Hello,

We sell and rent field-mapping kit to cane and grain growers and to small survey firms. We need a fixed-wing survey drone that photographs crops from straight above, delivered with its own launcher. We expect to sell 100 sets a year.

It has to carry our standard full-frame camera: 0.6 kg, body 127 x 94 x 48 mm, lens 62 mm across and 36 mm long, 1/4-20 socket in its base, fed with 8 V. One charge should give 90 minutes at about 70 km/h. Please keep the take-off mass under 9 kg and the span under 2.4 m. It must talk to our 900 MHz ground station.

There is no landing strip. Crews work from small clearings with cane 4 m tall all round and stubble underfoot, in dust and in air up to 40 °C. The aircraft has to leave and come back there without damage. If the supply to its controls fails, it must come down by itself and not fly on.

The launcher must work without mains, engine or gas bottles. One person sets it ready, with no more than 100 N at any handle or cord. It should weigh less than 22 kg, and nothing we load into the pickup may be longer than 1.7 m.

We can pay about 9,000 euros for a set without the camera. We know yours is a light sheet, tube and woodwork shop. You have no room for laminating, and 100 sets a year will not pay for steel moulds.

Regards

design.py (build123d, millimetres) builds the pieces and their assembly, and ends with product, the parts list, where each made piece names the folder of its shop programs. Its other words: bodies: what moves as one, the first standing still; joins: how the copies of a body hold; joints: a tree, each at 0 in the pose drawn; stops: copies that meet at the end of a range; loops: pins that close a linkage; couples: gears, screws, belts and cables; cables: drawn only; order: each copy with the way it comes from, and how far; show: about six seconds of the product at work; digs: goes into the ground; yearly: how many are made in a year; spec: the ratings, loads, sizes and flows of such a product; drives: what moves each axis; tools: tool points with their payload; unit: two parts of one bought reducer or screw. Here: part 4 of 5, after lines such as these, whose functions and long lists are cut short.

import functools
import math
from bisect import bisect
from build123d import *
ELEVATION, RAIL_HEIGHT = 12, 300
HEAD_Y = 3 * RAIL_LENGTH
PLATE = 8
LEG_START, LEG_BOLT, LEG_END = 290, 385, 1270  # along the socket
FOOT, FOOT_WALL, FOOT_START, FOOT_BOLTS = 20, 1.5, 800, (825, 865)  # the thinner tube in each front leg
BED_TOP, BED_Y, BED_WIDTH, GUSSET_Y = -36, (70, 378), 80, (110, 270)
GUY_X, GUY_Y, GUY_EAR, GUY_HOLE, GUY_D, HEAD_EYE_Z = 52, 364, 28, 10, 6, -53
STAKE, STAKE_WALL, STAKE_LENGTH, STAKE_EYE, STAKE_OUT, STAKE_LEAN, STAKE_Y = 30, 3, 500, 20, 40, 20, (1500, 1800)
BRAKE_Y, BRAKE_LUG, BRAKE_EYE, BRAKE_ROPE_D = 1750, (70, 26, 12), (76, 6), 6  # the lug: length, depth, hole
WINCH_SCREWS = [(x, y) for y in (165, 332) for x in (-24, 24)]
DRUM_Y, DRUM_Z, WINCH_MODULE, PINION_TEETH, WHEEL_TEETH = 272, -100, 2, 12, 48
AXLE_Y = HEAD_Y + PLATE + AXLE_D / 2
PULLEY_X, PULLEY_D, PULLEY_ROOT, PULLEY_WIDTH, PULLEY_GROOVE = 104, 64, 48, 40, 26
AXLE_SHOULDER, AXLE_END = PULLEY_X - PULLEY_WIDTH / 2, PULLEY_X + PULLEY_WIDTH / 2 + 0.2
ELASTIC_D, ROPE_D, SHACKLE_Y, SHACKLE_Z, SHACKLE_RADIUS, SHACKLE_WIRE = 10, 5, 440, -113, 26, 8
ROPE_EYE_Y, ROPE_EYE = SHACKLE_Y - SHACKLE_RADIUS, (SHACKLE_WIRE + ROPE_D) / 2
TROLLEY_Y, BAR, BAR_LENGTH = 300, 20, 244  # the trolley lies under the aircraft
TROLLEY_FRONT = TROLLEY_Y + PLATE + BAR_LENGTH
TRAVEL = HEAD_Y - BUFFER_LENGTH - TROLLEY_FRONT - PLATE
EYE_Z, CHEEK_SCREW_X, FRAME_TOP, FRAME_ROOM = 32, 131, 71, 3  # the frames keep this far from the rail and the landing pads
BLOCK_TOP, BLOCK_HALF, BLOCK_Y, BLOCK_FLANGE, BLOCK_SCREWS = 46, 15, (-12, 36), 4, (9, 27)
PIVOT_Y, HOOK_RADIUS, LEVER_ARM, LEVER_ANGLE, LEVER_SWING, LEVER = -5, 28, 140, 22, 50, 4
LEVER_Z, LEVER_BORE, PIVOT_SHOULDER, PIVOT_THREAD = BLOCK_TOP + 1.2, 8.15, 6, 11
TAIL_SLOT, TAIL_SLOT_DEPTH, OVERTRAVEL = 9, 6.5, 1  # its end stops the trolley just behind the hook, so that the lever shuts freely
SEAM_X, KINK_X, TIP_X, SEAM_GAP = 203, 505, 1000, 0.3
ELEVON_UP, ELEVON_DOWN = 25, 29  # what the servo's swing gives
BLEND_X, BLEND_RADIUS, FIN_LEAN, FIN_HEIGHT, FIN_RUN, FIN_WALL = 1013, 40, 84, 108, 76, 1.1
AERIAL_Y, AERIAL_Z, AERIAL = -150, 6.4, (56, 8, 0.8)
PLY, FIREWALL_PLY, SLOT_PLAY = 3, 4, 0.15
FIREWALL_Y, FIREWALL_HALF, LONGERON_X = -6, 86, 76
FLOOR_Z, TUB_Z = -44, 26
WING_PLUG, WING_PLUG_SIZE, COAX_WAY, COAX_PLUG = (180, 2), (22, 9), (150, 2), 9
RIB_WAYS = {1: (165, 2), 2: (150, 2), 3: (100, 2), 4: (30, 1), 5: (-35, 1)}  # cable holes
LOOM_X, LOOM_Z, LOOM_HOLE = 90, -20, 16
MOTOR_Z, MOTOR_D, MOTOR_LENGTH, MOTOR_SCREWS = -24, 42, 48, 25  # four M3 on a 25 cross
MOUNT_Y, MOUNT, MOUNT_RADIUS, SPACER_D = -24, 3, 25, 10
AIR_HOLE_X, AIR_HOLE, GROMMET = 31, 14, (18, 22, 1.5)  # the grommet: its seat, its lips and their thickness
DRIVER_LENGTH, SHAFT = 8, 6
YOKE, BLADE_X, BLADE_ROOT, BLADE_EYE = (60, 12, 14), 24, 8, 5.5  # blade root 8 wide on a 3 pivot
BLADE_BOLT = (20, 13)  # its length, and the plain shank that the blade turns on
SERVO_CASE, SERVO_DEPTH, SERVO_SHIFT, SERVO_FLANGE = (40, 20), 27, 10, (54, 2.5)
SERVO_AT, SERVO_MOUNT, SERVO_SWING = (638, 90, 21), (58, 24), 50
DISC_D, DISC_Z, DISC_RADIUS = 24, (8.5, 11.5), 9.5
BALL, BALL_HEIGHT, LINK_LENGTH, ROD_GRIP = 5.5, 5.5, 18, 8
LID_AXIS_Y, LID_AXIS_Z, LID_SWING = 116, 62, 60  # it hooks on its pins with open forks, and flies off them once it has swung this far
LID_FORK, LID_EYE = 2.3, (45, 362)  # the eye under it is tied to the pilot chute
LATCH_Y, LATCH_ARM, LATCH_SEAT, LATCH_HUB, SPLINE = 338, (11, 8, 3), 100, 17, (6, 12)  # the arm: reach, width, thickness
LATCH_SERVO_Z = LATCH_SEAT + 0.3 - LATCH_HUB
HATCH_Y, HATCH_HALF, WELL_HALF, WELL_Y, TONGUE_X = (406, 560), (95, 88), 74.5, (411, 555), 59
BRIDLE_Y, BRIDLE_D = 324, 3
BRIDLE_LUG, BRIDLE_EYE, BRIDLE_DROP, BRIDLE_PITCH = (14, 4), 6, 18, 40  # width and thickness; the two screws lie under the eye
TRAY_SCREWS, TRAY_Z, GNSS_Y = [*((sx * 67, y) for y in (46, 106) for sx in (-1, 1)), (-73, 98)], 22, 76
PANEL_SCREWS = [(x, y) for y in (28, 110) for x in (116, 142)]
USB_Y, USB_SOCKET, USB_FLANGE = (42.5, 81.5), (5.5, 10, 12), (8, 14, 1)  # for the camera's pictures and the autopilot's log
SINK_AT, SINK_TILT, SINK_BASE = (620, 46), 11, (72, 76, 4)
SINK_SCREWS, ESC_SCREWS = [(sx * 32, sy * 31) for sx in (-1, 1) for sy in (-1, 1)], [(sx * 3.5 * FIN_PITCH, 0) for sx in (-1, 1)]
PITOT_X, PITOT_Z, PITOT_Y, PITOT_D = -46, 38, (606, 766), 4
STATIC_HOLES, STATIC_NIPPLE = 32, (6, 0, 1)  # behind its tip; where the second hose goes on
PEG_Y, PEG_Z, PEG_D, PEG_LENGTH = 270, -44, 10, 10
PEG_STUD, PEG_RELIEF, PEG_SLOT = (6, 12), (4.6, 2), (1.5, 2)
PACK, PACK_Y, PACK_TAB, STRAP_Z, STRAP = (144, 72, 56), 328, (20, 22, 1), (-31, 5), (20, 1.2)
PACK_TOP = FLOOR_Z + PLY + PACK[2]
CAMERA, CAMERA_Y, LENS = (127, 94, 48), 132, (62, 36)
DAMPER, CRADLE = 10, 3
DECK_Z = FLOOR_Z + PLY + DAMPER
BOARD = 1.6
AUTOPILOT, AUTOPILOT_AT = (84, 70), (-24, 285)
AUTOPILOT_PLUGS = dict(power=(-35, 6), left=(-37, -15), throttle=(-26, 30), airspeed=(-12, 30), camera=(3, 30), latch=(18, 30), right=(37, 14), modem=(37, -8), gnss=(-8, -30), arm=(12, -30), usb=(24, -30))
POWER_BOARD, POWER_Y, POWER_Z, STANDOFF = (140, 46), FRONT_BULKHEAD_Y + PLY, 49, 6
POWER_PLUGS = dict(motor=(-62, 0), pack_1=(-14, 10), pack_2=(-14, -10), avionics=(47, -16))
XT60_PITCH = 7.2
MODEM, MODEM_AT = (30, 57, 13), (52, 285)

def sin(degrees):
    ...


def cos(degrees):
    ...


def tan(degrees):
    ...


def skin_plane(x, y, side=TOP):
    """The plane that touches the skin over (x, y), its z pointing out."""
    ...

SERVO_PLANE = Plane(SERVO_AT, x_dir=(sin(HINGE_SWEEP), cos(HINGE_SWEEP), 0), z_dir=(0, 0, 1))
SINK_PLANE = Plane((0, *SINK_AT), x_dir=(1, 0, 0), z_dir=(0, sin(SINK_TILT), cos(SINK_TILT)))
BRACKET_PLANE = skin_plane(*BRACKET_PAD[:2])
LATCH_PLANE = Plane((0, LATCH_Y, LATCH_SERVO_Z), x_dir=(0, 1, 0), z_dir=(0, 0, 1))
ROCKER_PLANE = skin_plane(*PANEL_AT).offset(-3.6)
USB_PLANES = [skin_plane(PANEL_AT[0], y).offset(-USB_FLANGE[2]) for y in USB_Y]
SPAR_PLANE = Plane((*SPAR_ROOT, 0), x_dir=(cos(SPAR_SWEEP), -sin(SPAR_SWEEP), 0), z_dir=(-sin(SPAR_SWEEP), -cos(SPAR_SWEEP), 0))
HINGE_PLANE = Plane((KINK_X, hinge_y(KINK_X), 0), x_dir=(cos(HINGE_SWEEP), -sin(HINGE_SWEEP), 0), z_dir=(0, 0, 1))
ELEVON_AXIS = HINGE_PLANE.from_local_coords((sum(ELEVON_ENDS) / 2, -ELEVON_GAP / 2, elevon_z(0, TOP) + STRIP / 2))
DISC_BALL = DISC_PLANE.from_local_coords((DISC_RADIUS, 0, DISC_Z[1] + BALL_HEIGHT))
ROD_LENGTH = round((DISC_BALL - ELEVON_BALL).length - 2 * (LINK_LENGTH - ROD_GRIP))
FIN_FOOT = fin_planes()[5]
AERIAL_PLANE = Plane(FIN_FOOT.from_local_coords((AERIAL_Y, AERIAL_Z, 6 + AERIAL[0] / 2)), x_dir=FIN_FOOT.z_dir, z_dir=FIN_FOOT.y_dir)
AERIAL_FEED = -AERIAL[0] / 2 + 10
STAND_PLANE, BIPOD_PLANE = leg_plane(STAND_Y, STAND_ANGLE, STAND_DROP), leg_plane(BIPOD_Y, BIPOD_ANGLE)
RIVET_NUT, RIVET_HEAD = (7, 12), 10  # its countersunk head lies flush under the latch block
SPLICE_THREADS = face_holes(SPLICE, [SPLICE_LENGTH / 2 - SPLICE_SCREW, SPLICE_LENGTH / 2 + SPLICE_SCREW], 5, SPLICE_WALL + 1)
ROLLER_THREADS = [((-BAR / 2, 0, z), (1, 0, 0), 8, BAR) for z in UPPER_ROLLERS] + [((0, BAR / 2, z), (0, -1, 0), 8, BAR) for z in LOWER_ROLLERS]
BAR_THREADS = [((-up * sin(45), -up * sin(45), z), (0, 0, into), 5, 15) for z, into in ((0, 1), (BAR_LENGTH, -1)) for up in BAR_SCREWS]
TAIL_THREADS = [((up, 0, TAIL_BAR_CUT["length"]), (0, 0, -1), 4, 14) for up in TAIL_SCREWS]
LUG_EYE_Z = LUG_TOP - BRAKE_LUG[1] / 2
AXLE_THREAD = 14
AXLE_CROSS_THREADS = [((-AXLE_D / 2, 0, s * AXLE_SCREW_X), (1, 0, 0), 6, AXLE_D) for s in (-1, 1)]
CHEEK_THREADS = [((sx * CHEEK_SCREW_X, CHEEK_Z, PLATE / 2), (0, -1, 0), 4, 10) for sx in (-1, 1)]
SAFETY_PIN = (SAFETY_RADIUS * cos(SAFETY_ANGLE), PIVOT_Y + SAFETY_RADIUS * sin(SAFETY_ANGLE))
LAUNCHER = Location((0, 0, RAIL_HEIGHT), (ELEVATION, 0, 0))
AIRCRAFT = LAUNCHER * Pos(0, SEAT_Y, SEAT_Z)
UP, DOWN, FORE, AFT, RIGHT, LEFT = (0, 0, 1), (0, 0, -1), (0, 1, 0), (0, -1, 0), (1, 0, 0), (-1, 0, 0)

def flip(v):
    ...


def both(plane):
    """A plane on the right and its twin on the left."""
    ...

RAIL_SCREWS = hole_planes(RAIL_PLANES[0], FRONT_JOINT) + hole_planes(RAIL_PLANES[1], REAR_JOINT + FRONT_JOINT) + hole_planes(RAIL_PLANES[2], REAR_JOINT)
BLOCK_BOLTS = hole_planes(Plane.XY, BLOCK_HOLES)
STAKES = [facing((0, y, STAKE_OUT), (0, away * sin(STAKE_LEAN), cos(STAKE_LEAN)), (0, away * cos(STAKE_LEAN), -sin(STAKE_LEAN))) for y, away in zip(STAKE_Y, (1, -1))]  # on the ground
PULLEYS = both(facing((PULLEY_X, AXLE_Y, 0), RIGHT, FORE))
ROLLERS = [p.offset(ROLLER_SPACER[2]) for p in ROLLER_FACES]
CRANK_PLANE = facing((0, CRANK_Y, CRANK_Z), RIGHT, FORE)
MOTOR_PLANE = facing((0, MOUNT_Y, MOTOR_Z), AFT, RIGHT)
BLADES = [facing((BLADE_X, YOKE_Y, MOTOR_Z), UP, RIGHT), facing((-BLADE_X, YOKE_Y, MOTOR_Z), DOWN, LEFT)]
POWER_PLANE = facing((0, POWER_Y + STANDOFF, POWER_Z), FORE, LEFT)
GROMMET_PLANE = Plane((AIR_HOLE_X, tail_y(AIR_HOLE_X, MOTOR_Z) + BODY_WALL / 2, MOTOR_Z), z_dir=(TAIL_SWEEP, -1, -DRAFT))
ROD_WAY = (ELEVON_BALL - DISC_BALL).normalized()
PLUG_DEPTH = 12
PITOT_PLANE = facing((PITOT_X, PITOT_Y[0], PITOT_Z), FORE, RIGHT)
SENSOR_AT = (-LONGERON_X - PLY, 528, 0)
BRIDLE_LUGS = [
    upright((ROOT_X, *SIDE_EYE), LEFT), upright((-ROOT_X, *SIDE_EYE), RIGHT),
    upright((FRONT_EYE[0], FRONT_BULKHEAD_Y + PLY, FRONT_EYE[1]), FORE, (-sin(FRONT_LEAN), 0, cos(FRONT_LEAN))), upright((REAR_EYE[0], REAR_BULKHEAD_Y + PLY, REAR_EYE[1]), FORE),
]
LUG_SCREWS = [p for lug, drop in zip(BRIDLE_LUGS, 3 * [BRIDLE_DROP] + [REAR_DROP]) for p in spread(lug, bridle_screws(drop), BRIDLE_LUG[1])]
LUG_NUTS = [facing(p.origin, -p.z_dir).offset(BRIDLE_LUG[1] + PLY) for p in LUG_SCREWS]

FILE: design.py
# ================================================================ the product
def copies(name, *numbers):
    """copies("Pin", 3) are Pin-1 to Pin-3; copies("Pin", 2, 3) are Pin-2 and Pin-3."""
    first, last = numbers if len(numbers) == 2 else (1, *numbers)
    return [f"{name}-{k}" for k in range(first, last + 1)]


def world(frame, point):
    return [round(v, 3) for v in (frame * Pos(Vector(point))).position]


def way(direction):
    """A direction of the launcher's frame, which is also the aircraft's."""
    return [round(v, 5) for v in (Rot(ELEVATION, 0, 0) * Pos(Vector(direction))).position]


def made(material, finish, folder=None, **more):
    return dict(material=material, finish=finish, folder=folder, **more)


def bought(name, finish="stainless steel", material=None, grams=None, **more):
    given = dict(bought=name, finish=finish, material=material, grams=grams, **more)
    return {key: value for key, value in given.items() if value is not None}


def thread(d, pitch, start, end, male=False):
    return {"male": male, "d": d, "pitch": pitch, "from": list(start), "to": list(end)}


PITCH = {3: 0.5, 4: 0.7, 5: 0.8, 6: 1, 8: 1.25}


def tapped(holes):
    return [thread(d, PITCH[d], mouth, Vector(mouth) + Vector(into) * depth) for mouth, into, d, depth in holes]


def post_threads(height):
    return [thread(3, 0.5, (0, 0, 0), (0, 0, -8), True), thread(3, 0.5, (0, 0, height), (0, 0, height - 5.4))]


YELLOW, GREY, RED, GREEN, BLACK = "#f2cf1f paint", "#55575c paint", "#e8453f paint", "#0f9a6c paint", "black plastic"
TUBING, ALLOY, BRIGHT = "aluminium 6063-T6", "aluminium 6061-T6", "aluminium"
MOTOR = "brushless outrunner motor 4250, 450 rpm/V, 22.2 V 1100 W"
SERVO = "digital servo 40 x 20 with disc, metal gears, 6 V 1 N m"
LATCH_SERVO = "digital servo 40 x 20, metal gears, 6 to 8.4 V, 1 N m"
WINCH = "hand winch 270 kg with spur gearbox 4:1 and ratchet"
BALL_LINK = "ball link M3"

# Machine screws, studs and pegs without a lock nut or jam nut go in with medium thread locker. The hatch, wing lock and rail
# screws, which are undone in the field, have a nylon patch instead. Locker and patch are not drawn
# Silicone closes the deck round its three bridle lugs, the tail round the motor's spacers and leads, and the tub's tower round
# the latch servo. Soft foam is packed round the hitch at the rear lug, adhesive film covers the two round holes in each body rib,
# and silicone grease fills the gap under the battery hatch's rim. None of these is drawn
PIECES = {
    "Splice": made(TUBING, BRIGHT, threads=tapped(SPLICE_THREADS)),
    **{name: made(TUBING, BRIGHT) for name in ("Rear rail", "Middle rail", "Front rail", "Stand leg", "Stand bar", "Brace", "Leg socket", "Bipod bar", "Front leg", "Leg foot")},
    "Winch bed": made(ALLOY, BRIGHT, threads=tapped([((x, y, 0), UP, 8, PLATE) for x, y in WINCH_SCREWS])),
    **{name: made(ALLOY, BRIGHT) for name in ("Bed gusset", "Brake lug", "Head plate", "Roller spacer", "Motor spacer")},
    "Pulley axle": made("alloy steel 42CrMo4", "zinc steel", threads=tapped([((0, 0, s * AXLE_END), (0, 0, -s), 6, AXLE_THREAD) for s in (-1, 1)] + AXLE_CROSS_THREADS)),
    "Pulley": made("acetal (POM)", "#d9d2c0 plastic"),
    "Latch block": made("aluminium 7075-T6", BRIGHT, threads=tapped([((0, PIVOT_Y, BLOCK_TOP), DOWN, 6, PIVOT_THREAD + 2)])),
    "Release lever": made("stainless steel 420", "stainless steel"),  # hardened, as the tail pin bears on it along a line
    "Roller bar": made(ALLOY, BRIGHT, threads=tapped(ROLLER_THREADS + BAR_THREADS)),
    "Trolley frame": made(ALLOY, BRIGHT, threads=tapped(CHEEK_THREADS)),
    "Tail bar": made(ALLOY, BRIGHT, threads=tapped(TAIL_THREADS)),
    **{name: made("aluminium 5052-H32", BRIGHT) for name in ("Right cheek", "Left cheek", "Cord keeper")},
    **{name: made("ABS", YELLOW) for name in ("Body top", "Body under", "Right top skin", "Right under skin", "Left top skin", "Left under skin")},
    **{name: made("ABS", "white plastic") for name in ("Right nose strip", "Left nose strip")},
    **{name: made("cedar", "cedar") for name in ("Trailing strip", "Hinge spar")},
    **{name: made("plywood", "plywood") for name in (
        "Longeron", "Firewall", "Rear bulkhead", "Front bulkhead", "Nose bulkhead", "Body rib", "Equipment floor", "Battery floor", "Pack stop",
        "Spar", "Root rib", "Dowel rib", "Joiner rib", "Inner rib", "Middle rib", "Outer rib")},
    **{name: made("PA12", GREY) for name in ("Nose cone", "Parachute lid", "Battery hatch", "Right lid bracket", "Left lid bracket")},
    **{name: made("PA12", BLACK) for name in ("Right skid", "Left skid", "Right pad seat", "Left pad seat", "Switch panel", "Right servo mount", "Left servo mount", "Window ring", "Camera cradle")},
    **{name: made("PA12", "white plastic") for name in ("Parachute tub", "Screw block", "Hatch block", "Antenna tray", "Lock block", "Elevon horn", "Right body strip", "Left body strip")},
    "Landing pad": made("foam", "black foam"),
    "Right winglet": made("PA12", GREEN),
    "Left winglet": made("PA12", RED),
    "Right elevon": made("cedar", GREEN),
    "Left elevon": made("cedar", RED),
    "Right hinge strip": made("fabric", GREEN.replace("paint", "fabric"), "hinge_strip"),
    "Left hinge strip": made("fabric", RED.replace("paint", "fabric"), "hinge_strip"),
    "Heat sink": made(ALLOY, BRIGHT, threads=tapped([((x, y, 0), UP, 3, SINK_BASE[2]) for x, y in ESC_SCREWS])),
    **{name: made(ALLOY, "black anodised aluminium") for name in ("Cross mount", "Bridle lug")},
    "Yoke": made(ALLOY, BRIGHT, threads=tapped([((0, 0, YOKE[2] / 2), DOWN, 3, 4)])),
    "Launch peg": made("stainless steel 303", "stainless steel", threads=[thread(6, 1, (0, 0, -PEG_RELIEF[1]), (0, 0, -PEG_STUD[1]), True)]),
    "Autopilot": made("FR4", "green"),
    "Power board": made("FR4", "green"),
    "Rear bridle lug": made(ALLOY, "black anodised aluminium"),
    **{name: bought(standard) for name, standard in {
        "Rail screw": "ISO7380 M5x10", "Block screw": "ISO7380 M5x16", "Cheek screw": "ISO7380 M4x10", "Leg bolt": "ISO4762 M6x40", "Leg nut": "ISO7040 M6",
        "Buffer nut": "ISO7040 M8", "Eye nut": "ISO7040 M8", "Axle screw": "ISO4762 M6x25", "Pulley screw": "ISO4762 M6x16", "Winch screw": "ISO4762 M8x12",
        "Roller screw": "ISO4762 M8x25", "Frame screw": "ISO4762 M5x20", "Foot bolt": "ISO4762 M5x35", "Foot nut": "ISO7040 M5",
        "Wave washer": "DIN137 M8", "Roller": "BEARING 608", "Roller inner ring": "BEARING 608", "Pulley inner ring": "BEARING 6003", "Pulley outer ring": "BEARING 6003",
        "Mount screw": "ISO4762 M3x25", "Motor screw": "ISO7380 M3x8", "Yoke set screw": "ISO4026 M3x4", "Propeller nut": "DIN1587 M6",
        "Blade nut": "ISO10511 M3", "Nose screw": "ISO4762 M3x8", "Sink screw": "ISO7380 M3x8", "Controller screw": "ISO7380 M3x6", "Damper nut": "ISO10511 M3",
        "Autopilot screw": "ISO7380 M3x6", "Cradle screw": "ISO7380 M3x8", "Standoff nut": "ISO10511 M3", "Power board screw": "ISO7380 M3x6", "Tub screw": "ISO7380 M3x6",
        "Deck screw": "TAPPING 2.2x6.5", "Servo screw": "TAPPING 2.9x9.5", "Bracket screw": "ISO7380 M3x10", "Bracket nut": "ISO10511 M3", "Lid pin": "ISO2338 2x12",
        "Lock screw": "ISO7380 M4x35", "Push rod": f"ROD M3x{ROD_LENGTH}", "Jam nut": "ISO4035 M3", "Lug screw": "ISO10642 M4x14", "Lug nut": "ISO10511 M4",
    }.items()},
    **{name: bought(standard, "brass") for name, standard in {
        "Block insert": "INSERT M3x5", "Nose insert": "INSERT M3x5", "Horn insert": "INSERT M3x4",
    }.items()},
    "Lock insert": bought("heat-set insert M4 x 6, 6.3 over the knurls, for a 5.6 hole", "brass", "brass", 0.6, threads=tapped([((0, 0, 0), DOWN, 4, 6)])),
    "Peg insert": bought("heat-set insert M6 x 12, 8.7 over the knurls, for an 8 hole", "brass", "brass", 3, threads=tapped([((0, 0, 0), DOWN, *PEG_STUD)])),
    "Tail screw": bought("ISO4762 M4x20", "zinc steel"),  # class 12.9, zinc flake: the lower one takes 1900 N
    "Tail pin": bought("hardened dowel pin ISO 8734 6 x 28", "stainless steel", "stainless steel 420", 6),
    "Stop pin": bought("hardened dowel pin ISO 8734 6 x 14", "stainless steel", "stainless steel 420", 3),
    "Block nut": bought("blind rivet nut M5, countersunk head 10, 7 x 12", "stainless steel", "stainless steel", 2, threads=[thread(5, 0.8, (0, 0, -5), (0, 0, -RIVET_NUT[1]))]),
    "Blade screw": bought("blade bolt M3 x 20 with plain shank 13, class 12.9", "blackened steel", "steel", 2,  # a blade's 900 N bend the shank to 600 MPa
                          threads=[thread(3, 0.5, (0, 0, -BLADE_BOLT[1]), (0, 0, -BLADE_BOLT[0]), True)]),
    "Hatch screw": bought("ISO4762 M3x16", "blackened steel"),
    "Arming switch": bought("SWITCH rocker", BLACK),
    "Data socket": bought("sealed USB-C panel socket with lead", BLACK, "PA6", 4),
    "Buffer": bought("rubber buffer 30 x 80 with M8 stud", "#3b3f3d rubber", "rubber", 80, threads=[thread(8, 1.25, (0, 0, 0), (0, 0, -20), True)]),
    "Eye bolt": bought("eye bolt M8 x 20, eye as DIN 580", "zinc steel", "steel", 55, threads=[thread(8, 1.25, (0, 0, 0), (0, 0, -20), True)]),
    "Grommet": bought("cable grommet, bore 14, hole 18, panel 1.5", "black rubber", "rubber", 1),
    "Air filter": bought("plug of fine filter foam 16 x 18, for a 14 hole", "black foam", "foam", 0.1),
    "Tub seal": bought("self-adhesive soft foam tape 2 x 3, 880 long", "black foam", "foam", 0.5),
    "Ground stake": bought("galvanised angle stake 30 x 30 x 3, 500 long, drawn above the ground only", "zinc steel", "steel"),
    "Rope ring": bought("welded ring 8 x 44", "stainless steel", "stainless steel", 64),
    "Pulley washer": bought("washer DIN 440 M6", "stainless steel", "stainless steel", 5),
    "Thrust washer": bought("hardened support washer DIN 988 8 x 14 x 1.2", "stainless steel", "stainless steel 420", 1),
    "Lever pivot": bought("shoulder screw ISO 7379 8 x 6 M6, class 12.9, zinc flake ISO 10683", "zinc steel", "steel", 10, threads=[thread(6, 1, (0, 0, -PIVOT_SHOULDER), (0, 0, -PIVOT_SHOULDER - PIVOT_THREAD), True)]),
    "Safety pin": bought("hardened ball detent pin 4 x 13", "stainless steel", "stainless steel", 5),
    "Winch frame": bought(WINCH, "blackened steel", "steel", 750),
    "Winch drum": bought(WINCH, "blackened steel", "steel", 600),
    "Winch crank": bought(WINCH, "zinc steel", "steel", 420),
    "Crank grip": bought(WINCH, "#17352f plastic", "PVC", 50),
    "Motor stator": bought(MOTOR, "black anodised aluminium", "aluminium", 125, threads=tapped([((MOTOR_SCREWS / 2 * cos(a), MOTOR_SCREWS / 2 * sin(a), 0), UP, 3, 6.5) for a in range(0, 360, 90)])),
    "Motor rotor": bought(MOTOR, "#8e3a86 paint", "steel", 95, threads=[thread(6, 1, (0, 0, MOTOR_LENGTH + DRIVER_LENGTH + YOKE[1]), (0, 0, MOTOR_LENGTH + DRIVER_LENGTH + YOKE[1] + 6), True)]),
    "Blade": bought("folding propeller blade 15 x 8, root 8, pivot 3", "#2b2d2f plastic", "carbon nylon", 14),
    "Motor controller": bought("brushless motor controller 6S 80 A with brake", BLACK, "aluminium", 75),
    "Tee nut": bought("pronged tee nut M3", "zinc steel", "steel", 1, threads=[thread(3, 0.5, (0, 0, -3.8), (0, 0, 1))]),
    "Main joiner": bought("carbon tube 20 x 16 x 806, cross-drilled", BLACK, "carbon fibre", 140),
    "Spar cap": bought("pultruded carbon square rod 3 x 3 x 867", BLACK, "carbon fibre", 12),
    "Rear joiner": bought("carbon rod 6 x 606", BLACK, "carbon fibre", 26),
    "Main body sleeve": bought("wing joiner sleeve 22 x 20 x 406", "#9a6a3c plastic", "phenolic laminate", 44),
    "Rear body sleeve": bought("wing joiner sleeve 8 x 6 x 406", "#9a6a3c plastic", "phenolic laminate", 14),
    "Main wing sleeve": bought("wing joiner sleeve 22 x 20 x 203", "#9a6a3c plastic", "phenolic laminate", 22),
    "Rear wing sleeve": bought("wing joiner sleeve 8 x 6 x 103", "#9a6a3c plastic", "phenolic laminate", 4),
    "Wing socket": bought("keyed 6-way socket, MPX", "green plastic", "PA6", 3),
    "Wing plug": bought("keyed 6-way plug, MPX", "green plastic", "PA6", 3),
    "Aerial socket": bought("blind-mate coaxial socket BMA, 50 ohm", "brass", "brass", 3),
    "Aerial plug": bought("blind-mate coaxial plug BMA, 50 ohm", "brass", "brass", 3),
    "Pitot": bought("pitot-static tube 4 x 160, two hose ends", BRIGHT, "aluminium", 5),
    "Airspeed sensor": bought("differential airspeed sensor MS4525DO 5 V, two ports", BLACK, "PA6", 5),
    "Damper": bought("rubber mount 10 x 10, M3 stud and socket", "black rubber", "rubber", 3, threads=post_threads(DAMPER)),
    "Standoff": bought("hexagon standoff M3 x 6, stud and socket", "brass", "brass", 1, threads=post_threads(STANDOFF)),
    "Modem": bought("radio modem 900 MHz 1 W, two aerial ports, 5 V", BRIGHT, "aluminium", 15),
    "Aerial": bought("900 MHz strip aerial", "#8a7a1c plastic", "PET", 2),
    "Satellite receiver": bought("dual-frequency GNSS receiver with antenna and compass, 5 V", BLACK, "ABS", 60),
    "Camera": bought("full-frame mirrorless camera 36 MP with 35 mm lens, 8 V", BLACK, "magnesium", 590, threads=[thread(6.35, 1.27, (0, 0, CAMERA[2] / 2), (0, 7, CAMERA[2] / 2))]),
    "Camera screw": bought("camera screw 1/4-20 x 3/8", "stainless steel", "stainless steel", 5, threads=[thread(6.35, 1.27, (0, 0, 0), (0, 0, -9.5), True)]),
    "Window": bought("optical glass disc 62 x 2", "clear", "glass", 15),
    "Battery": bought("lithium-ion pack 6S 22.2 V 11 Ah with protection, thermistor, pull tab and XT60 plug", "#2c4f9e plastic", "PVC", 1250),
    "Battery strap": bought("hook-and-loop strap 20 x 700", "black fabric", "fabric", 11),
    "Parachute": bought("parachute 2.4 m in its bag, with sprung pilot chute", "#e2661c fabric", "fabric", 380),
    "Servo": bought(SERVO, BLACK, "PA6", 50),
    "Servo disc": bought(SERVO, "white plastic", "aluminium", 4, threads=tapped([((DISC_RADIUS, 0, DISC_Z[1]), DOWN, 3, DISC_Z[1] - DISC_Z[0])])),
    "Latch servo": bought(LATCH_SERVO, BLACK, "PA6", 50),
    "Latch spline": bought(LATCH_SERVO, "brass", "steel", 3, threads=tapped([((0, 0, SPLINE[1]), DOWN, 3, 7)])),
    "Latch arm": bought("horn 11 with tall hub, 25-tooth spline", BLACK, "aluminium", 2),
    "Latch screw": bought("ISO7380 M3x12", "blackened steel"),
    "Ball stud": bought(BALL_LINK, "stainless steel", "steel", 1, threads=[thread(3, 0.5, (0, 0, 0), (0, 0, -3), True)]),
    "Ball socket": bought(BALL_LINK, BRIGHT, "aluminium", 1, threads=[thread(3, 0.5, (LINK_LENGTH, 0, 0), (LINK_LENGTH - ROD_GRIP - 2, 0, 0))]),
}
for name, piece in PIECES.items():
    if "folder" in piece:
        piece["folder"] = piece["folder"] or name.lower().replace(" ", "_")

SIDES = ((1, "Right", lambda v: Vector(v)), (2, "Left", flip))
RIBS = ("Root rib", "Dowel rib", "Joiner rib", "Inner rib", "Middle rib", "Outer rib")


def put(*names, come=UP, travel=40, **more):
    """One step of the order; lists of copies may stand among the names."""
    step = {"put": [n for item in names for n in ([item] if isinstance(item, str) else item)], **more}
    if "path" in more:
        return {**step, "path": [way(move) for move in more["path"]]}
    return step if come is None else {**step, "from": way(Vector(come).normalized()), "travel": travel}


def first(*names):
    return put(*names, come=None)


def each(names, planes, travel=30):
    """Fasteners, each along the axis of its own plane."""
    return [put(name, come=plane.z_dir, travel=travel) for name, plane in zip(names, planes)]


def group(name, *steps_, come=UP, travel=40, **more):
    return [{"group": name, "steps": list(steps_)}, put("@" + name, come=come, travel=travel, **more)]


def panel_steps(k, side, turn):
    out, ribs = turn(RIGHT), [f"{rib}-{k}" for rib in RIBS]
    return [
        first(f"{side} under skin-1"),
        put(f"{side} nose strip-1", f"Trailing strip-{k}", f"Hinge spar-{k}"),
        *group(f"{side} spar", first(f"Spar-{k}"), put(f"Spar cap-{k}", come=-turn(SPAR_PLANE.z_dir))),
        *group(f"{side} ribs", first(ribs[0]), put(f"Wing plug-{k}", f"Aerial plug-{k}", come=out, travel=20), put(f"Main wing sleeve-{k}", f"Rear wing sleeve-{k}", come=out, travel=20),
               *group(f"{side} lock", first(f"Lock block-{k}"), put(f"Lock insert-{k}"), come=out, travel=220),
               put(ribs[1], come=out, travel=130), put(ribs[2], come=out, travel=20), travel=70),
        put(ribs[3:], f"{side} servo mount-1", travel=60), put(f"Spar cap-{k + 2}"),
        *group(f"{side} tip", first(f"{side} winglet-1"), put(f"Aerial-{k}", come=turn(AERIAL_PLANE.z_dir), travel=10)),
        put(f"{side} top skin-1", travel=60),
        put(f"{side} hinge strip-1"),
        put(f"Servo-{k}", f"Servo disc-{k}", travel=50),
        put(copies("Servo screw", 4 * k - 3, 4 * k), travel=20),
        put(f"Ball stud-{k}", f"Ball socket-{k}", travel=15),
        *group(f"{side} rod", first(f"Push rod-{k}"), put(f"Jam nut-{k}", come=-turn(ROD_WAY), travel=15), put(f"Jam nut-{k + 2}", come=turn(ROD_WAY), travel=15),
               come=turn(ROD_WAY), travel=15),  # the rod is screwed into both sockets, and its length sets the elevon's neutral
        *group(f"{side} elevon", first(f"{side} elevon-1"),
               *group(f"{side} horn", first(f"Elevon horn-{k}"), put(f"Horn insert-{k}", come=turn(HINGE_PLANE.x_dir), travel=10),
                      put(f"Ball stud-{k + 2}", f"Ball socket-{k + 2}", come=turn(HINGE_PLANE.x_dir), travel=15)),
               path=[turn(ROD_WAY) * (ROD_GRIP + 0.2), (0, -70, -8)]),
    ]


LUG_COPIES = [*copies("Bridle lug", 3), "Rear bridle lug-1"]
BODY_FRAME = [
    first("Longeron-1"),
    *group("equipment", first("Equipment floor-1"), put(copies("Damper", 8), "Modem-1"), put(copies("Damper nut", 8), come=DOWN), come=LEFT),
    put("Battery floor-1", come=LEFT), put("Pack stop-1", come=LEFT),
    put("Longeron-2", come=LEFT),
    put("Rear bulkhead-1", travel=150),
    *group("power", first("Front bulkhead-1"), put(copies("Standoff", 4), come=FORE), put(copies("Standoff nut", 4), come=AFT),
           put("Power board-1", come=FORE), put(copies("Power board screw", 4), come=FORE), travel=160),
    *group("firewall", first("Firewall-1"), put(copies("Tee nut", 4), come=FORE), come=AFT),
    put("Nose bulkhead-1", come=FORE),
    put("Body rib-1", come=RIGHT), put("Body rib-2", come=LEFT),
    *each(LUG_COPIES, BRIDLE_LUGS), *each(copies("Lug screw", 8), LUG_SCREWS, 15), *each(copies("Lug nut", 8), LUG_NUTS, 15),
    put("Main body sleeve-1", "Rear body sleeve-1", come=RIGHT, travel=420),
    put("Wing socket-1", "Aerial socket-1", come=RIGHT), put("Wing socket-2", "Aerial socket-2", come=LEFT),
    put(copies("Screw block", 4), "Hatch block-1"), put(copies("Block insert", 5)),
    put("Airspeed sensor-1", come=LEFT),
]
DECK = [
    first("Body top-1"),
    *group("satellite", first("Antenna tray-1"), put("Satellite receiver-1"), come=DOWN, travel=80),
    *group("switch", first("Switch panel-1"), put("Arming switch-1", come=ROCKER_PLANE.z_dir), *each(copies("Data socket", 2), USB_PLANES), come=DOWN),
    *each(copies("Deck screw", 9), [skin_plane(x, y) for x, y in TRAY_SCREWS + PANEL_SCREWS]),
    put("Right lid bracket-1", "Left lid bracket-1"),
    *each(copies("Bracket screw", 2), both(BRACKET_PLANE)),
    *[put(name, come=-plane.z_dir, travel=15) for name, plane in zip(copies("Bracket nut", 2), both(BRACKET_PLANE))],
]
NOSE = [
    first("Nose cone-1"),
    put(copies("Nose insert", 4), come=AFT), put(copies("Nose insert", 5, 8), come=SINK_PLANE.z_dir),
    put("Pitot-1", come=AFT, travel=210),
    *group("controller", first("Heat sink-1"), put("Motor controller-1", come=-SINK_PLANE.z_dir), put(copies("Controller screw", 2), come=-SINK_PLANE.z_dir), come=SINK_PLANE.z_dir),
    put(copies("Sink screw", 4), come=SINK_PLANE.z_dir),
]
AIRCRAFT_STEPS = [
    first("Body under-1"),
    put("Right body strip-1", "Left body strip-1"), put("Window ring-1"), put("Window-1"), put("Grommet-1", come=GROMMET_PLANE.z_dir, travel=10),
    *group("frame", *BODY_FRAME, travel=180),
    *group("deck", *DECK, travel=120),
    *[step for k, side, turn in SIDES for step in group(f"{side} skid", first(f"{side} skid-1"), put(f"Peg insert-{k}", come=turn(RIGHT)), put(f"Launch peg-{k}", come=turn(RIGHT)), come=DOWN)],
    put("Right pad seat-1", "Left pad seat-1", come=DOWN), put(copies("Landing pad", 2), come=DOWN),  # the pads are wear parts, stuck on with contact adhesive
    *group("nose", *NOSE, come=FORE),
    put(copies("Nose screw", 4), path=[(0, -22, 0), (0, 0, 130)]),
    put(copies("Motor spacer", 4), come=AFT),
    *group("motor", first("Motor stator-1", "Motor rotor-1"), put("Cross mount-1", come=FORE), put(copies("Motor screw", 4), come=FORE), come=AFT),
    put(copies("Mount screw", 4), come=AFT),
    put("Air filter-1", come=AFT),
    # Autopilot and camera go in, and are changed, through the parachute bay.
    put("Autopilot-1", path=[(0, 0, 10), (0, 2, 0), (0, 0, 130)]), put(copies("Autopilot screw", 4), travel=140),
    *group("camera", first("Camera cradle-1"), put("Camera-1", travel=60), put("Camera screw-1", come=AFT), path=[(0, 0, 36.5), (0, 3.5, 0), (0, 0, 10.5), (0, 16.5, 0), (0, 0, 120)]),
    put(copies("Cradle screw", 4), travel=140),
    *[put(f"Battery-{k}", path=[(0, WELL_Y[1] - 2 - PACK_TAB[1] - PACK_Y - k * PACK[1], 0), (0, 0, 150)]) for k in (1, 2)],
    put(copies("Battery strap", 2), come=None, in_place="threaded"),
    put("Battery hatch-1", path=[(0, 6, -0.3), (0, 0, 30)]), put("Hatch screw-1"),
    *group("tub", first("Parachute tub-1"), put("Tub seal-1"), put("Latch servo-1", "Latch spline-1", travel=50), put(copies("Servo screw", 9, 12)), travel=90),
    put(copies("Tub screw", 4), travel=70), put("Parachute-1", travel=80),
    put("Parachute lid-1"),
    put("Lid pin-1", come=RIGHT, travel=15), put("Lid pin-2", come=LEFT, travel=15),
    put("Latch arm-1"), put("Latch screw-1"),
    put("Main joiner-1", "Rear joiner-1", come=RIGHT, travel=650),
    *[step for k, side, turn in SIDES for step in group(f"{side} panel", *panel_steps(k, side, turn), come=turn(RIGHT), travel=230)],
    put(copies("Lock screw", 2), come=DOWN, travel=45),  # cross pins through the main joiner, which is drilled with its sleeves
    *group("propeller", first("Yoke-1"), put("Blade-1", come=RIGHT), put("Blade-2", come=LEFT),
           put("Blade screw-1", "Blade nut-2"), put("Blade screw-2", come=DOWN), put("Blade nut-1", come=DOWN), come=AFT),
    put("Propeller nut-1", come=AFT), put("Yoke set screw-1"),
]
TROLLEY_STEPS = [
    first("Trolley frame-1"),
    *[step for k in (1, 2) for step in group(
        f"rollers {k}", first(f"Roller bar-{k}"),
        *[put(*names, come=ROLLERS[n - 1].z_dir) for n in range(k, 9, 2) for names in ([f"Roller spacer-{n}"], [f"Roller inner ring-{n}", f"Roller-{n}"], [f"Roller screw-{n}"])],
        come=FORE)],
    put(copies("Frame screw", 4), come=AFT),
    put("Trolley frame-2", come=FORE), put(copies("Frame screw", 5, 8), copies("Eye bolt", 2), come=FORE), put(copies("Eye nut", 2), come=AFT),
    put("Right cheek-1", "Left cheek-1"), put(copies("Cheek screw", 4)),
]
# The tail pin is pressed flush into the loose bar, over a bored anvil; the bar is then lowered behind the trolley, its pin through the lever's hook.
TAIL_STEPS = [*group("tail", first("Tail bar-1"), put("Tail pin-1")), put(copies("Tail screw", 2), come=FORE)]
HEAD_STEPS = [
    first("Front rail-1"),
    *each(copies("Leg socket", 2), both(BIPOD_PLANE)), put("Bipod bar-1", come=DOWN), put("Head plate-1", come=FORE),
    *each(copies("Front leg", 2), both(BIPOD_PLANE), 170), put(copies("Leg bolt", 2), come=AFT, travel=50), put(copies("Leg nut", 2), come=FORE),  # snug only: the bolts work as cross pins
    *each(copies("Leg foot", 2), both(BIPOD_PLANE), LEG_END - FOOT_START + 20), put(copies("Foot bolt", 4), come=AFT), put(copies("Foot nut", 4), come=FORE),
    put("Pulley axle-1", come=FORE), put(copies("Axle screw", 2), come=AFT),
    put(copies("Buffer", 2), come=AFT), put(copies("Buffer nut", 2), come=FORE),
    *[step for k, _, turn in SIDES for step in (
        *group(f"pulley {k}", first(f"Pulley-{k}"), put(f"Pulley outer ring-{2 * k - 1}", f"Pulley inner ring-{2 * k - 1}", come=turn(LEFT)),
               put(f"Pulley outer ring-{2 * k}", f"Pulley inner ring-{2 * k}", come=turn(RIGHT)),
               put(f"Pulley washer-{k}", come=turn(RIGHT)), put(f"Cord keeper-{k}", come=FORE, travel=70), come=turn(RIGHT), travel=50),
        put(f"Pulley screw-{k}", come=turn(RIGHT)))],
]
ORDER = [
    first("Rear rail-1"),
    *each(copies("Stand leg", 2), both(STAND_PLANE)), put("Stand bar-1", come=AFT), put(copies("Brace", 2), come=FORE, travel=1300),
    put("Winch bed-1", come=FORE, travel=1300), put("Bed gusset-1", "Bed gusset-3", come=RIGHT), put("Bed gusset-2", "Bed gusset-4", come=LEFT),
    put("Winch frame-1", "Winch drum-1", "Winch crank-1", "Crank grip-1", come=DOWN), put(copies("Winch screw", 4), come=DOWN, travel=20),
    *each(copies("Block nut", 4), BLOCK_BOLTS), put("Latch block-1"), put("Stop pin-1", "Thrust washer-1"), *each(copies("Block screw", 4), BLOCK_BOLTS),
    put("Release lever-1"), put("Wave washer-1"), put("Lever pivot-1"),
    *group("trolley", *TROLLEY_STEPS, come=FORE, travel=1300),
    *TAIL_STEPS, put("Safety pin-1"),
    put("Splice-1", come=FORE, travel=170), *group("middle", first("Middle rail-1"), put("Brake lug-1", come=DOWN), come=FORE, travel=170), put("Splice-2", come=FORE, travel=170),
    *group("head", *HEAD_STEPS, come=FORE, travel=170),
    *each(copies("Rail screw", 8), RAIL_SCREWS, 15),
    put("Rope ring-1", come=DOWN),
    *[put(name, come=plane.z_dir.rotate(Axis.X, -ELEVATION), travel=STAKE_EYE + STAKE_OUT) for name, plane in zip(copies("Ground stake", 2), STAKES)],
    *group("aircraft", *AIRCRAFT_STEPS, path=[(0, 40, 0), (0, 0, 200)]),
]


def copies_in(steps_):
    return [n for step in steps_ for n in (copies_in(step["steps"]) if "group" in step else step["put"]) if n[0] != "@"]


MOVING = {
    "crank": ["Winch crank-1", "Crank grip-1"], "drum": ["Winch drum-1"], "lever": ["Release lever-1"], "safety pin": ["Safety pin-1"], "ring": ["Rope ring-1"],
    **{f"pulley {k}": [f"Pulley-{k}", *copies("Pulley outer ring", 2 * k - 1, 2 * k)] for k in (1, 2)},
    **{f"roller {k}": [f"Roller-{k}"] for k in range(1, 9)},
    "propeller": ["Motor rotor-1", "Yoke-1", "Yoke set screw-1", "Propeller nut-1", *copies("Blade screw", 2), *copies("Blade nut", 2)],
    "blade 1": ["Blade-1"], "blade 2": ["Blade-2"], "latch": ["Latch spline-1", "Latch arm-1", "Latch screw-1"], "lid": ["Parachute lid-1"],
    **{f"{side.lower()} servo": [f"Servo disc-{k}", f"Ball stud-{k}"] for k, side, _ in SIDES},
    **{f"{side.lower()} rod": [f"Push rod-{k}", *[f"{name}-{n}" for name in ("Ball socket", "Jam nut") for n in (k, k + 2)]] for k, side, _ in SIDES},
    **{f"{side.lower()} elevon": [f"{side} elevon-1", f"Elevon horn-{k}", f"Horn insert-{k}", f"Ball stud-{k + 2}"] for k, side, _ in SIDES},
}
MOVING_COPIES = {name for names in MOVING.values() for name in names}
BODIES = {
    "launcher": ["Rear rail-1"],
    "trolley": [name for name in copies_in(TROLLEY_STEPS + TAIL_STEPS) if name not in MOVING_COPIES],
    "aircraft": [name for name in copies_in(AIRCRAFT_STEPS) if name not in MOVING_COPIES],
    **MOVING,
}


def joined(how, one, *others):
    return [[one, name, how] for item in others for name in ([item] if isinstance(item, str) else item)]


def paired(how, ones, others):
    return [[a, b, how] for a, b in zip(ones, others)]


BULKHEADS = ["Rear bulkhead-1", "Front bulkhead-1"]
JOINS = [
    # TIG welds
    *joined("weld", "Rear rail-1", copies("Stand leg", 2), copies("Bed gusset", 4)),
    *joined("weld", "Stand bar-1", copies("Stand leg", 2), copies("Brace", 2)),
    *joined("weld", "Winch bed-1", copies("Brace", 2), copies("Bed gusset", 4)),
    *joined("weld", "Front rail-1", copies("Leg socket", 2), "Head plate-1"),
    *joined("weld", "Bipod bar-1", copies("Leg socket", 2)), *joined("weld", "Middle rail-1", "Brake lug-1"),
    *joined("crimp", "Rear rail-1", copies("Block nut", 4)),
    *joined("press", "Latch block-1", "Stop pin-1"), *joined("press", "Tail bar-1", "Tail pin-1"),
    *paired("press", copies("Pulley outer ring", 4), ["Pulley-1", "Pulley-1", "Pulley-2", "Pulley-2"]),

    # epoxy
    *[j for k in (1, 2) for j in joined("glue", f"Longeron-{k}", BULKHEADS, "Firewall-1", "Nose bulkhead-1", "Equipment floor-1", "Battery floor-1", "Pack stop-1", "Main body sleeve-1", "Rear body sleeve-1")],
    *[j for k in (1, 2) for j in joined("glue", f"Body rib-{k}", BULKHEADS, "Main body sleeve-1", "Rear body sleeve-1", f"Wing socket-{k}", f"Aerial socket-{k}")],
    *joined("glue", "Rear body sleeve-1", "Rear joiner-1"), *joined("glue", "Battery floor-1", "Pack stop-1"),
    *[j for shell in ("Body top-1", "Body under-1") for j in joined("glue", shell, copies("Body rib", 2), copies("Longeron", 2), BULKHEADS, "Firewall-1", "Nose bulkhead-1")],
    *joined("glue", "Body under-1", "Body top-1", "Window ring-1", "Right skid-1", "Left skid-1", "Right pad seat-1", "Left pad seat-1"),
    *[j for shell in ("Body top-1", "Body under-1") for j in joined("glue", shell, "Right body strip-1", "Left body strip-1")],  # the tail's seam has a bead of thickened epoxy
    *paired("glue", LUG_COPIES, [*copies("Body rib", 2), *BULKHEADS[::-1]]), *paired("glue", copies("Landing pad", 2), ["Right pad seat-1", "Left pad seat-1"]),
    *joined("glue", "Switch panel-1", copies("Data socket", 2)),
    *joined("glue", "Body top-1", "Right lid bracket-1", "Left lid bracket-1"),
    *joined("glue", "Longeron-1", "Screw block-2", "Screw block-4", "Hatch block-1"),
    *joined("glue", "Longeron-2", "Screw block-1", "Screw block-3", "Airspeed sensor-1"),
    *paired("glue", ["Window-1", "Modem-1", "Satellite receiver-1", "Pitot-1", "Lid pin-1", "Lid pin-2"], ["Window ring-1", "Equipment floor-1", "Antenna tray-1", "Nose cone-1", "Right lid bracket-1", "Left lid bracket-1"]),
    *joined("press", "Air filter-1", "Firewall-1", "Body under-1"),
    *joined("press", "Firewall-1", copies("Tee nut", 4)),  # their prongs, which are not drawn, are driven into the plywood
    *joined("snap", "Switch panel-1", "Arming switch-1"), *joined("snap", "Body under-1", "Grommet-1"),
    *[j for strap in copies("Battery strap", 2) for j in joined("tie", strap, copies("Battery", 2), "Pack stop-1")],  # they close by hook and loop at the hatch
    *joined("rests", "Parachute-1", "Parachute tub-1"), *joined("glue", "Parachute tub-1", "Tub seal-1"),
    # heat-set inserts: melted in and held by their knurls
    *paired("press", copies("Block insert", 5), [*copies("Screw block", 4), "Hatch block-1"]), *joined("press", "Nose cone-1", copies("Nose insert", 8)),
    *[j for k, side, _ in SIDES for j in (
        *paired("press", [f"Peg insert-{k}", f"Lock insert-{k}", f"Horn insert-{k}"], [f"{side} skid-1", f"Lock block-{k}", f"Elevon horn-{k}"]),
        *[j for half in ("top", "under") for j in joined("glue", f"{side} {half} skin-1", [f"{rib}-{k}" for rib in RIBS], f"Spar-{k}", f"{side} winglet-1",
                                                      f"{side} nose strip-1", f"Trailing strip-{k}", f"Hinge spar-{k}", f"{side} servo mount-1")],
        *joined("glue", f"{side} under skin-1", f"{side} top skin-1"),
        *joined("glue", f"Spar-{k}", f"Spar cap-{k}", f"Spar cap-{k + 2}", [f"{rib}-{k}" for rib in RIBS]),
        *joined("glue", f"Main wing sleeve-{k}", [f"{rib}-{k}" for rib in RIBS[:3]], f"Lock block-{k}"),
        *joined("glue", f"Rear wing sleeve-{k}", [f"{rib}-{k}" for rib in RIBS[:2]]),
        *joined("glue", f"Root rib-{k}", f"Wing plug-{k}", f"Aerial plug-{k}", f"Lock block-{k}"),
        *joined("glue", f"{side} winglet-1", f"Aerial-{k}"),
        *joined("glue", f"{side} elevon-1", f"Elevon horn-{k}"),
        *joined("glue", f"{side} hinge strip-1", f"{side} top skin-1", f"{side} elevon-1"))],
]


def joint(name, kind, on, frame, at, axis, **more):
    return {"name": name, "type": kind, "on": on, "moves": name, "at": world(frame, at), "axis": way(axis), **more}


CLIMB, LID_FLIGHT = 1400, 300
JOINTS = [
    joint("crank", "hinge", "launcher", LAUNCHER, CRANK_PLANE.origin, RIGHT, holds_by=["Winch crank-1", "Winch frame-1"]),
    joint("drum", "hinge", "launcher", LAUNCHER, (0, DRUM_Y, DRUM_Z), RIGHT),
    joint("ring", "ball", "launcher", LAUNCHER, (0, ROPE_EYE_Y + ROPE_EYE, SHACKLE_Z), FORE, slack=True),  # it hangs on no pivot, between the rope and the elastics, and travels with the rope
    joint("safety pin", "slide", "launcher", LAUNCHER, (*SAFETY_PIN, LEVER_Z), UP, range=[0, 20], loose=True),
    joint("lever", "hinge", "launcher", LAUNCHER, (0, PIVOT_Y, LEVER_Z), DOWN, range=[0, LEVER_SWING], after={"safety pin": 20}, holds_by=["Wave washer-1", "Release lever-1"]),
    *[joint(f"pulley {k}", "hinge", "launcher", LAUNCHER, p.origin, RIGHT) for k, p in enumerate(PULLEYS, 1)],
    joint("trolley", "slide", "launcher", LAUNCHER, (0, TROLLEY_Y, 0), FORE, range=[-OVERTRAVEL, TRAVEL], after={"safety pin": 20, "lever": LEVER_SWING},
          holds_by="load"),  # the elastics pull it against the hook; the brake rope slows it before the buffers
    *[joint(f"roller {k}", "hinge", "trolley", LAUNCHER, p.origin, p.z_dir) for k, p in enumerate(ROLLERS, 1)],
    joint("aircraft", "slide", "trolley", AIRCRAFT, (0, PEG_Y, PEG_Z), FORE, range=[0, CLIMB], comes_out=True),  # it flies free once the pegs leave the hooks
    joint("propeller", "hinge", "aircraft", AIRCRAFT, MOTOR_PLANE.origin, AFT),
    *[joint(f"blade {k}", "hinge", "propeller", AIRCRAFT, p.origin, p.z_dir, range=[0, 90], holds_by="load") for k, p in enumerate(BLADES, 1)],
    joint("latch", "hinge", "aircraft", AIRCRAFT, LATCH_PLANE.origin, UP, range=[0, 90]),
    joint("lid", "turn-slide", "aircraft", AIRCRAFT, (0, LID_AXIS_Y, LID_AXIS_Z), (0, cos(LID_SWING), sin(LID_SWING)), about=way(RIGHT), range={"turn": [0, LID_SWING], "slide": [0, LID_FLIGHT]},
          after={"latch": 90, "lid.turn": LID_SWING}, comes_out=True, holds_by="load"),  # the pilot chute throws it open and pulls it off its pins
    *[j for _, side, turn in SIDES for name in [side.lower()] for j in (
        joint(f"{name} servo", "hinge", "aircraft", AIRCRAFT, turn(SERVO_AT), UP if side == "Right" else DOWN, range=[-SERVO_SWING, SERVO_SWING]),
        joint(f"{name} rod", "ball", f"{name} servo", AIRCRAFT, turn(DISC_BALL), UP),
        joint(f"{name} elevon", "hinge", "aircraft", AIRCRAFT, turn(ELEVON_AXIS), turn(HINGE_PLANE.x_dir), range=[-ELEVON_UP, ELEVON_DOWN] if side == "Right" else [-ELEVON_DOWN, ELEVON_UP], flexes=f"{side} hinge strip-1"))],
]


def stations(points, radius, offset=(0, 0)):
    """(point, direction) along a line whose corners are rounded; offset lays the line beside its neighbours in a loom."""
    points = [Vector(p) for p in points]
    ways = [(b - a).normalized() for a, b in zip(points, points[1:])]
    side = ways[0].cross(Vector(UP if abs(ways[0].Z) < 0.9 else FORE)).normalized()
    aside = side * offset[0] + side.cross(ways[0]) * offset[1]
    found = [(points[0] + aside, ways[0])]
    for corner, before, after in zip(points[1:], ways, ways[1:]):
        angle = before.get_angle(after)
        reach = radius * tan(angle / 2)
        found.append((corner - before * reach + aside, before))
        aside = aside.rotate(Axis((0, 0, 0), before.cross(after)), angle)
        found.append((corner + after * reach + aside, after))
    return [*found, (points[-1] + aside, ways[-1])]


def cable(d, finish, *parts):
    """parts: (body, frame, stations)."""
    return {"d": d, "finish": finish, "through": [[body, world(frame, p), [round(v, 5) for v in (frame * Pos(w)).position - frame.position]] for body, frame, found in parts for p, w in found]}


def lead(d, finish, *points, offset=(0, 0), radius=0):
    """A lead within the aircraft."""
    return cable(d, finish, ("aircraft", AIRCRAFT, stations(points, radius or 3.5 * d + math.hypot(*offset), offset)))


def servo_lead(*points):
    """Return, supply and signal, side by side."""
    return [lead(1.4, colour, *points, offset=(1.4 * k, 0), radius=9) for k, colour in ((-1, "brown plastic"), (0, "red plastic"), (1, "orange plastic"))]


def flowing(points):
    """(point, direction) along a smooth line through the points."""
    points = [Vector(p) for p in points]
    return [(p, (points[min(k + 1, len(points) - 1)] - points[max(k - 1, 0)]).normalized()) for k, p in enumerate(points)]


def plug(name, z):
    """From one of the autopilot's plugs straight up to z."""
    x, y = (a + b for a, b in zip(AUTOPILOT_AT, AUTOPILOT_PLUGS[name]))
    return [(x, y, DECK_Z + BOARD), (x, y, z)]


def terminal(name, pole=0, ahead=0):
    """A place on, or ahead of, one of the power board's plugs; pole is 1 for plus and -1 for minus."""
    u, v = POWER_PLUGS[name]
    return POWER_PLANE.from_local_coords((u, v + pole * XT60_PITCH / 2, BOARD + ahead))


def on_deck(x, y):
    plane = skin_plane(x, y)
    return plane.origin + plane.z_dir * (BRIDLE_D / 2 + 0.3)


def bridle(*points, lug):
    """A leg of the parachute's aramid bridle: from the bag to the eye of its lug. The hitch is left out"""
    through = [(lug.offset(z).origin, -lug.z_dir) for z in (BRIDLE_LUG[1], 0)]
    return cable(BRIDLE_D, BRIDLE, ("aircraft", AIRCRAFT, flowing([*points, through[0][0]])[:-1] + through))


def pack_leads(k, xs):
    """They lie flat on the packs, and turn back into the plug short of the packs' way out."""
    start, z = PACK_Y + (k - 1) * PACK[1] + 20, PACK_TOP + 2.3
    return [lead(4.5, colour, (x, start, z), (x, TURN_Y, z), terminal(f"pack_{k}", pole, TURN_AHEAD), terminal(f"pack_{k}", pole), radius=14) for x, (pole, colour) in zip(xs, POLES)]


def phase_leads():
    """10 AWG from the controller to bullet plugs ahead of the firewall; from there the motor's own leads, one above the other, into its fixed base."""
    route = [SINK_PLANE.from_local_coords((17, 8, -9)), (44, 626, 34), (84, 612, -10), (86, 545, -12), (LOOM_X + 2, 500, LOOM_Z), (LOOM_X + 2, 66, LOOM_Z), (AIR_HOLE_X, 46, MOTOR_Z), (AIR_HOLE_X, 18, MOTOR_Z)]
    runs = sorted((stations(route, 20, (3.2 * cos(a), 3.2 * sin(a))) for a in (0, 120, 240)), key=lambda run: run[-1][0].Z)
    x, y = AIR_HOLE_X + 1, MOUNT_Y - 4
    return [each_cable for run, z, colour in zip(runs, (-3.6, 0, 3.6), ("red silicone", "yellow silicone", "black silicone")) for each_cable in (
        cable(5.5, colour, ("aircraft", AIRCRAFT, run)),
        cable(3.6, colour, ("aircraft", AIRCRAFT, run[-1:] + stations([(x, FIREWALL_Y + FIREWALL_PLY, MOTOR_Z + z), (x, y, MOTOR_Z + z), (MOTOR_D / 2 - 0.5, y, MOTOR_Z + z)], 11))))]


def elastic(sx, strand):
    """From the rope's ring, under and round a head pulley, back to the trolley's eye."""
    x, radius, angle = sx * (PULLEY_X + strand * 5.5), (PULLEY_ROOT + ELASTIC_D) / 2 + 0.2, sx * (30 + 14 * strand)
    ring, under = Vector(SHACKLE_RADIUS * sin(angle), SHACKLE_Y + SHACKLE_RADIUS * cos(angle), SHACKLE_Z), Vector(x, AXLE_Y, -radius)
    round_pulley = [((x, AXLE_Y + radius * sin(a), -radius * cos(a)), Vector(0, cos(a), sin(a))) for a in range(0, 181, 45)]
    taut = [(ring + (under - ring) * share, (under - ring).normalized()) for share in (0, 0.97)]
    eye = (x, TROLLEY_FRONT + PLATE + 32, EYE_Z)
    return cable(ELASTIC_D, "#3d4352 rubber", ("ring", LAUNCHER, taut[:1]), ("launcher", LAUNCHER, taut[1:] + round_pulley), ("trolley", LAUNCHER, [(eye, Vector(AFT))]))


def brake_rope(sx):
    """From the trolley's rear frame forward to the lug."""
    x, z = BRAKE_EYE
    points = [(sx * x, TROLLEY_Y, z), (sx * x, TROLLEY_Y + 24, z), (sx * (x - 3), TROLLEY_Y + 130, -20), (sx * (x - 10), TROLLEY_FRONT + 20, -34)]
    to_lug = [((sx * 13, BRAKE_Y - 50, LUG_EYE_Z), Vector(-sx * 0.04, 1, 0).normalized()), ((0, BRAKE_Y, LUG_EYE_Z), Vector(-sx, 0, 0))]
    return cable(BRAKE_ROPE_D, "#d8d4c4 fabric", ("trolley", LAUNCHER, flowing(points)), ("launcher", LAUNCHER, to_lug))


def guy(eye, through, stake):
    """A polyester rope from an eye of the launcher, which it passes this way, to a stake; it is drawn taut by a hitch, which is left out"""
    start, end = Vector(world(LAUNCHER, eye)), stake.from_local_coords((-STAKE / 3, 0, 0))
    clear = start + Vector(way(through)) * 25
    return cable(GUY_D, "#8a7f68 fabric", ("launcher", Location(), stations([start, clear, end], 3 * GUY_D)))


POLES = ((1, "red silicone"), (-1, "black silicone"))
SIGNAL, COAX, BRIDLE = "#3a3a3a plastic", "#b98a5a plastic", "#2a2620 fabric"
SOCKET_X, PLUG_X = SEAM_X + SEAM_GAP / 2 - PLUG_DEPTH, SEAM_X + SEAM_GAP / 2 + PLUG_DEPTH
MODEM_TOP, TURN_AHEAD = FLOOR_Z + PLY + MODEM[2], 42
TURN_Y = POWER_Y + STANDOFF + BOARD + TURN_AHEAD  # no lead of the power board reaches further into the well
USB_ENDS = [[plane.offset(-USB_SOCKET[2] - z).origin for z in (0, drop)] for plane, drop in zip(USB_PLANES, (10, 30))]
TETHER_EYE = skin_plane(*LID_EYE).offset(-4).origin
ROPE_RADIUS, ROPE_TURNS = 22.7, 4
BRIDLE_LEG = [(97, BRIDLE_Y), (108, 326), (122, 333), (136, 341), (150, 348), (165, 353), (177, 352), (185, 345)]

# Supply: two 6S packs, 22.2 V, 488 Wh, on XT60 plugs of the power board, each with its own protection, a 60 A fuse and a MOSFET switch;
#        either alone carries the full load.
# Rails: 22.2 V, 50 A   behind the switches and the shunts: motor controller, 10 AWG
#        6 V, 3 A, two  step-down converters behind the switches, each with its fuse: one elevon servo each, 2.5 A at stall
#                       The autopilot measures both; if either stays under 4.5 V for 0.2 s in flight, the parachute is released.
#        5 V, 1.5 A     step-down converter, fed from either pack by a diode and a fuse: satellite receiver, modem, airspeed sensor
#        8 V, 3 A       the same: camera, 1 A, and through a diode the autopilot and the latch servo, 2 A at stall. The autopilot measures it
#                       ahead of the diode; if it fails, 1 F of capacitors keep these two alive for 10 s, and the parachute is released.
#        The four low rails reach the autopilot in a 12-core 20 AWG loom on Micro-Fit plugs (5 A a pin), and go on from its plugs.
# Motor: 80 A controller with brake, three 10 AWG phases along the right longeron; its throttle lead runs along the left.
# Elevon and latch servos: timer outputs of the autopilot, 3-core 22 AWG on 3 A plugs, the elevons' through the keyed plugs at the wing roots.
#        The latch has the only 3-way Micro-Fit plug; the 6 V elevon leads have JST XH plugs, which do not mate with it.
# Airspeed sensor: I2C, 4-core, and two hoses from the pitot, total and static. Satellite receiver with compass: serial and I2C, 6-core.
# Modem: serial, 4-core, and one coaxial lead to the aerial in each winglet. Camera: 8 V, shutter and exposure signal, 4-core,
#        on the only 4-way JST XH plug; the 5 V leads have JST PH plugs, which do not mate with it.
# Data: a USB lead each from camera and autopilot to the sockets in the switch panel.
# Stop: the arming switch lies in the gate line of the MOSFETs. Open, it takes the power from motor and elevons, and parts the packs from
#       each other; only the parachute's latch stays live. The autopilot feeds that line only if the packs are within 0.5 V of each other.
# The bullet plugs of motor and controller and the plugs of the servo leads lie in the cables and are not drawn
CABLES = [
    *pack_leads(1, (-39, -31)), *pack_leads(2, (-23, -15)),
    *[lead(5.5, colour, terminal("motor", pole), terminal("motor", pole, TURN_AHEAD), (90 + 3 * pole, TURN_Y, 18 + 3 * pole), (87 + 3 * pole, 545, 2.5), (87 + 3 * pole, 582 + 3 * pole, 2.5),
           (42 + 2 * pole, 596 + 3 * pole, 40), SINK_PLANE.from_local_coords((17, -22 + 3 * pole, -10)), radius=17) for pole, colour in POLES],
    *phase_leads(),
    lead(6, SIGNAL, terminal("avionics"), terminal("avionics", 0, 38), (-116, TURN_Y - 4, -2), (-116, 330, -2), (-116, 291, 6), *plug("power", 6)[::-1], radius=18),
    lead(2.5, SIGNAL, SINK_PLANE.from_local_coords((-17, -24, -10)), (-26, 602, 38), (-40, 596, 6), (-89, 588, -14), (-89, 540, -14), (-89, 500, -24), (-89, 330, -24), (-89, 304, -16), *plug("throttle", -16)[::-1]),
    lead(3, SIGNAL, (-84, SENSOR_AT[1] - 12, SENSOR_AT[2]), (-84, 500, SENSOR_AT[2]), (-90, 476, -16.5), (-90, 330, -16.5), (-90, 306, -5), *plug("airspeed", -5)[::-1]),
    lead(4, "clear silicone", PITOT_PLANE.origin, (PITOT_X, 592, PITOT_Z), (-58, 588, 16), (-84, 580, 4), (-84, SENSOR_AT[1] + 12, SENSOR_AT[2] + 4), radius=12),
    lead(4, "clear silicone", PITOT_PLANE.from_local_coords(STATIC_NIPPLE), (PITOT_X + 14, 595, PITOT_Z), (-44, 580, 8), (-84, 578, -4), (-84, SENSOR_AT[1] + 12, SENSOR_AT[2] - 4), radius=12),
    lead(3.5, SIGNAL, (-27, GNSS_Y, 32), (-42, GNSS_Y, 32), (-42, 70, -12), (-92, 70, LOOM_Z), (-92, 170, LOOM_Z), (-68, 216, -12), *plug("gnss", -12)[::-1]),
    lead(3, SIGNAL, *plug("modem", -16), (44, 277, -16), (44, 277, MODEM_TOP)),
    lead(2.5, SIGNAL, ROCKER_PLANE.from_local_coords((0, 0, -17.1)), ROCKER_PLANE.from_local_coords((0, 0, -36)), (120, 108, -10), (116, 150, -12), (116, 270, -12), *plug("arm", -4)[::-1]),
    lead(3, SIGNAL, *USB_ENDS[0], (124, 100, -8), (124, 140, -7), (124, 190, -4), (CAMERA[0] / 2, 190, -4), radius=9),
    lead(3, SIGNAL, *USB_ENDS[1], (113, 118, -5.5), (112, 160, -7), (110, 200, -11), (110, 263.5, -10), *plug("usb", -12)[::-1], radius=9),
    lead(3.5, SIGNAL, *plug("camera", -14), (-45, 278, -14), (-45, 244, -19), (-45, CAMERA_Y + 72, -19)),
    *servo_lead(*plug("latch", 8), (0, LATCH_Y - 8, 42), (0, LATCH_Y - 8, LATCH_SERVO_Z - SERVO_DEPTH)),
    lead(1.8, COAX, (58, 286, MODEM_TOP), (58, 286, -7), (128, 286, -7), (128, 258, -13), (128, 175, -13), (170, *COAX_WAY), (SOCKET_X, *COAX_WAY)),
    lead(1.8, COAX, (46, 266, MODEM_TOP), (46, 266, 4), (-40, 266, 4), (-70, 264, -13), (-124, 264, -13), (-124, 175, -13), (-170, *COAX_WAY), (-SOCKET_X, *COAX_WAY)),
    *[each_cable for k, side, turn in SIDES for each_cable in (
        *servo_lead(*plug(side.lower(), -6), turn((140, plug(side.lower(), 0)[0][1], -6)), turn((140, 252, -15)), turn((140, 218, -15)), turn((160, *WING_PLUG)), turn((SOCKET_X, *WING_PLUG))),
        *servo_lead(*map(turn, [(PLUG_X, *WING_PLUG), (260, *WING_PLUG), (420, 160, 2), *(SERVO_PLANE.from_local_coords((SERVO_SHIFT, y, -20)) for y in (50, SERVO_CASE[1] / 2))])),
        lead(1.8, COAX, *map(turn, [(PLUG_X, *COAX_WAY), (380, *COAX_WAY), (560, 86, 2), (860, *RIB_WAYS[5]), (970, -72, 0.8), (BLEND_X + 12, -84, 0.8),
                                    (BLEND_X + 34, -112, 16), FIN_FOOT.from_local_coords((AERIAL_Y + 6, -1, -4)), FIN_FOOT.from_local_coords((AERIAL_Y, -1, 9)), AERIAL_PLANE.from_local_coords((AERIAL_FEED, 0, 0))])),
        bridle(*map(turn, [(50, 313, 50), (62, 321, 60), (80, BRIDLE_Y, 70), *(on_deck(x, y) for x, y in BRIDLE_LEG), (187, 333, 35.5)]), lug=BRIDLE_LUGS[k - 1]))],
    bridle((-40, 313, 50), (-66, 345, 56), (-85, 380, 65), on_deck(-85, 392), on_deck(-88, 401), on_deck(-98, 404), on_deck(-106, 411), on_deck(-117, 417), lug=BRIDLE_LUGS[2]),
    bridle((0, 160, 71), (0, 150, 75), lug=BRIDLE_LUGS[3]),
    # The lid's tether: the lid leaves with the pilot chute, and comes down with the canopy
    cable(2, BRIDLE, ("lid", AIRCRAFT, [(TETHER_EYE, Vector(LEFT))]), ("aircraft", AIRCRAFT, flowing([(30, 345, 80), (28, 315, 78), (24, 285, 71)]))),
    # Two 14 mm elastic cords, each doubled through its eye bolt: four strands, 3800 long when slack, drawn stretched to 6770; let out, they leave the ring 440 short of the pulleys. Their spliced eyes are left out
    *[elastic(sx, strand) for sx in (-1, 1) for strand in (-1, 1)],
    brake_rope(1), brake_rope(-1),  # nylon
    *[guy((sx * GUY_X, GUY_Y, BED_TOP), DOWN, STAKES[0]) for sx in (-1, 1)], guy((0, HEAD_Y + PLATE, HEAD_EYE_Z), AFT, STAKES[1]),
    # Winch rope: 3000 are wound in, in two layers, of which four turns are drawn
    cable(ROPE_D, "#d8d4c4 fabric",
          ("launcher", LAUNCHER, [((5.4 * a / 360, DRUM_Y + ROPE_RADIUS * sin(a), DRUM_Z - ROPE_RADIUS * cos(a)), Vector(0, cos(a), sin(a))) for a in range(-360 * ROPE_TURNS, 1, 60)]),
          ("ring", LAUNCHER, [*[((0, ROPE_EYE_Y + ROPE_EYE * sin(a), SHACKLE_Z - ROPE_EYE * cos(a)), Vector(0, cos(a), sin(a))) for a in range(0, 181, 45)],
                              ((0, ROPE_EYE_Y - 44, SHACKLE_Z), Vector(AFT))])),
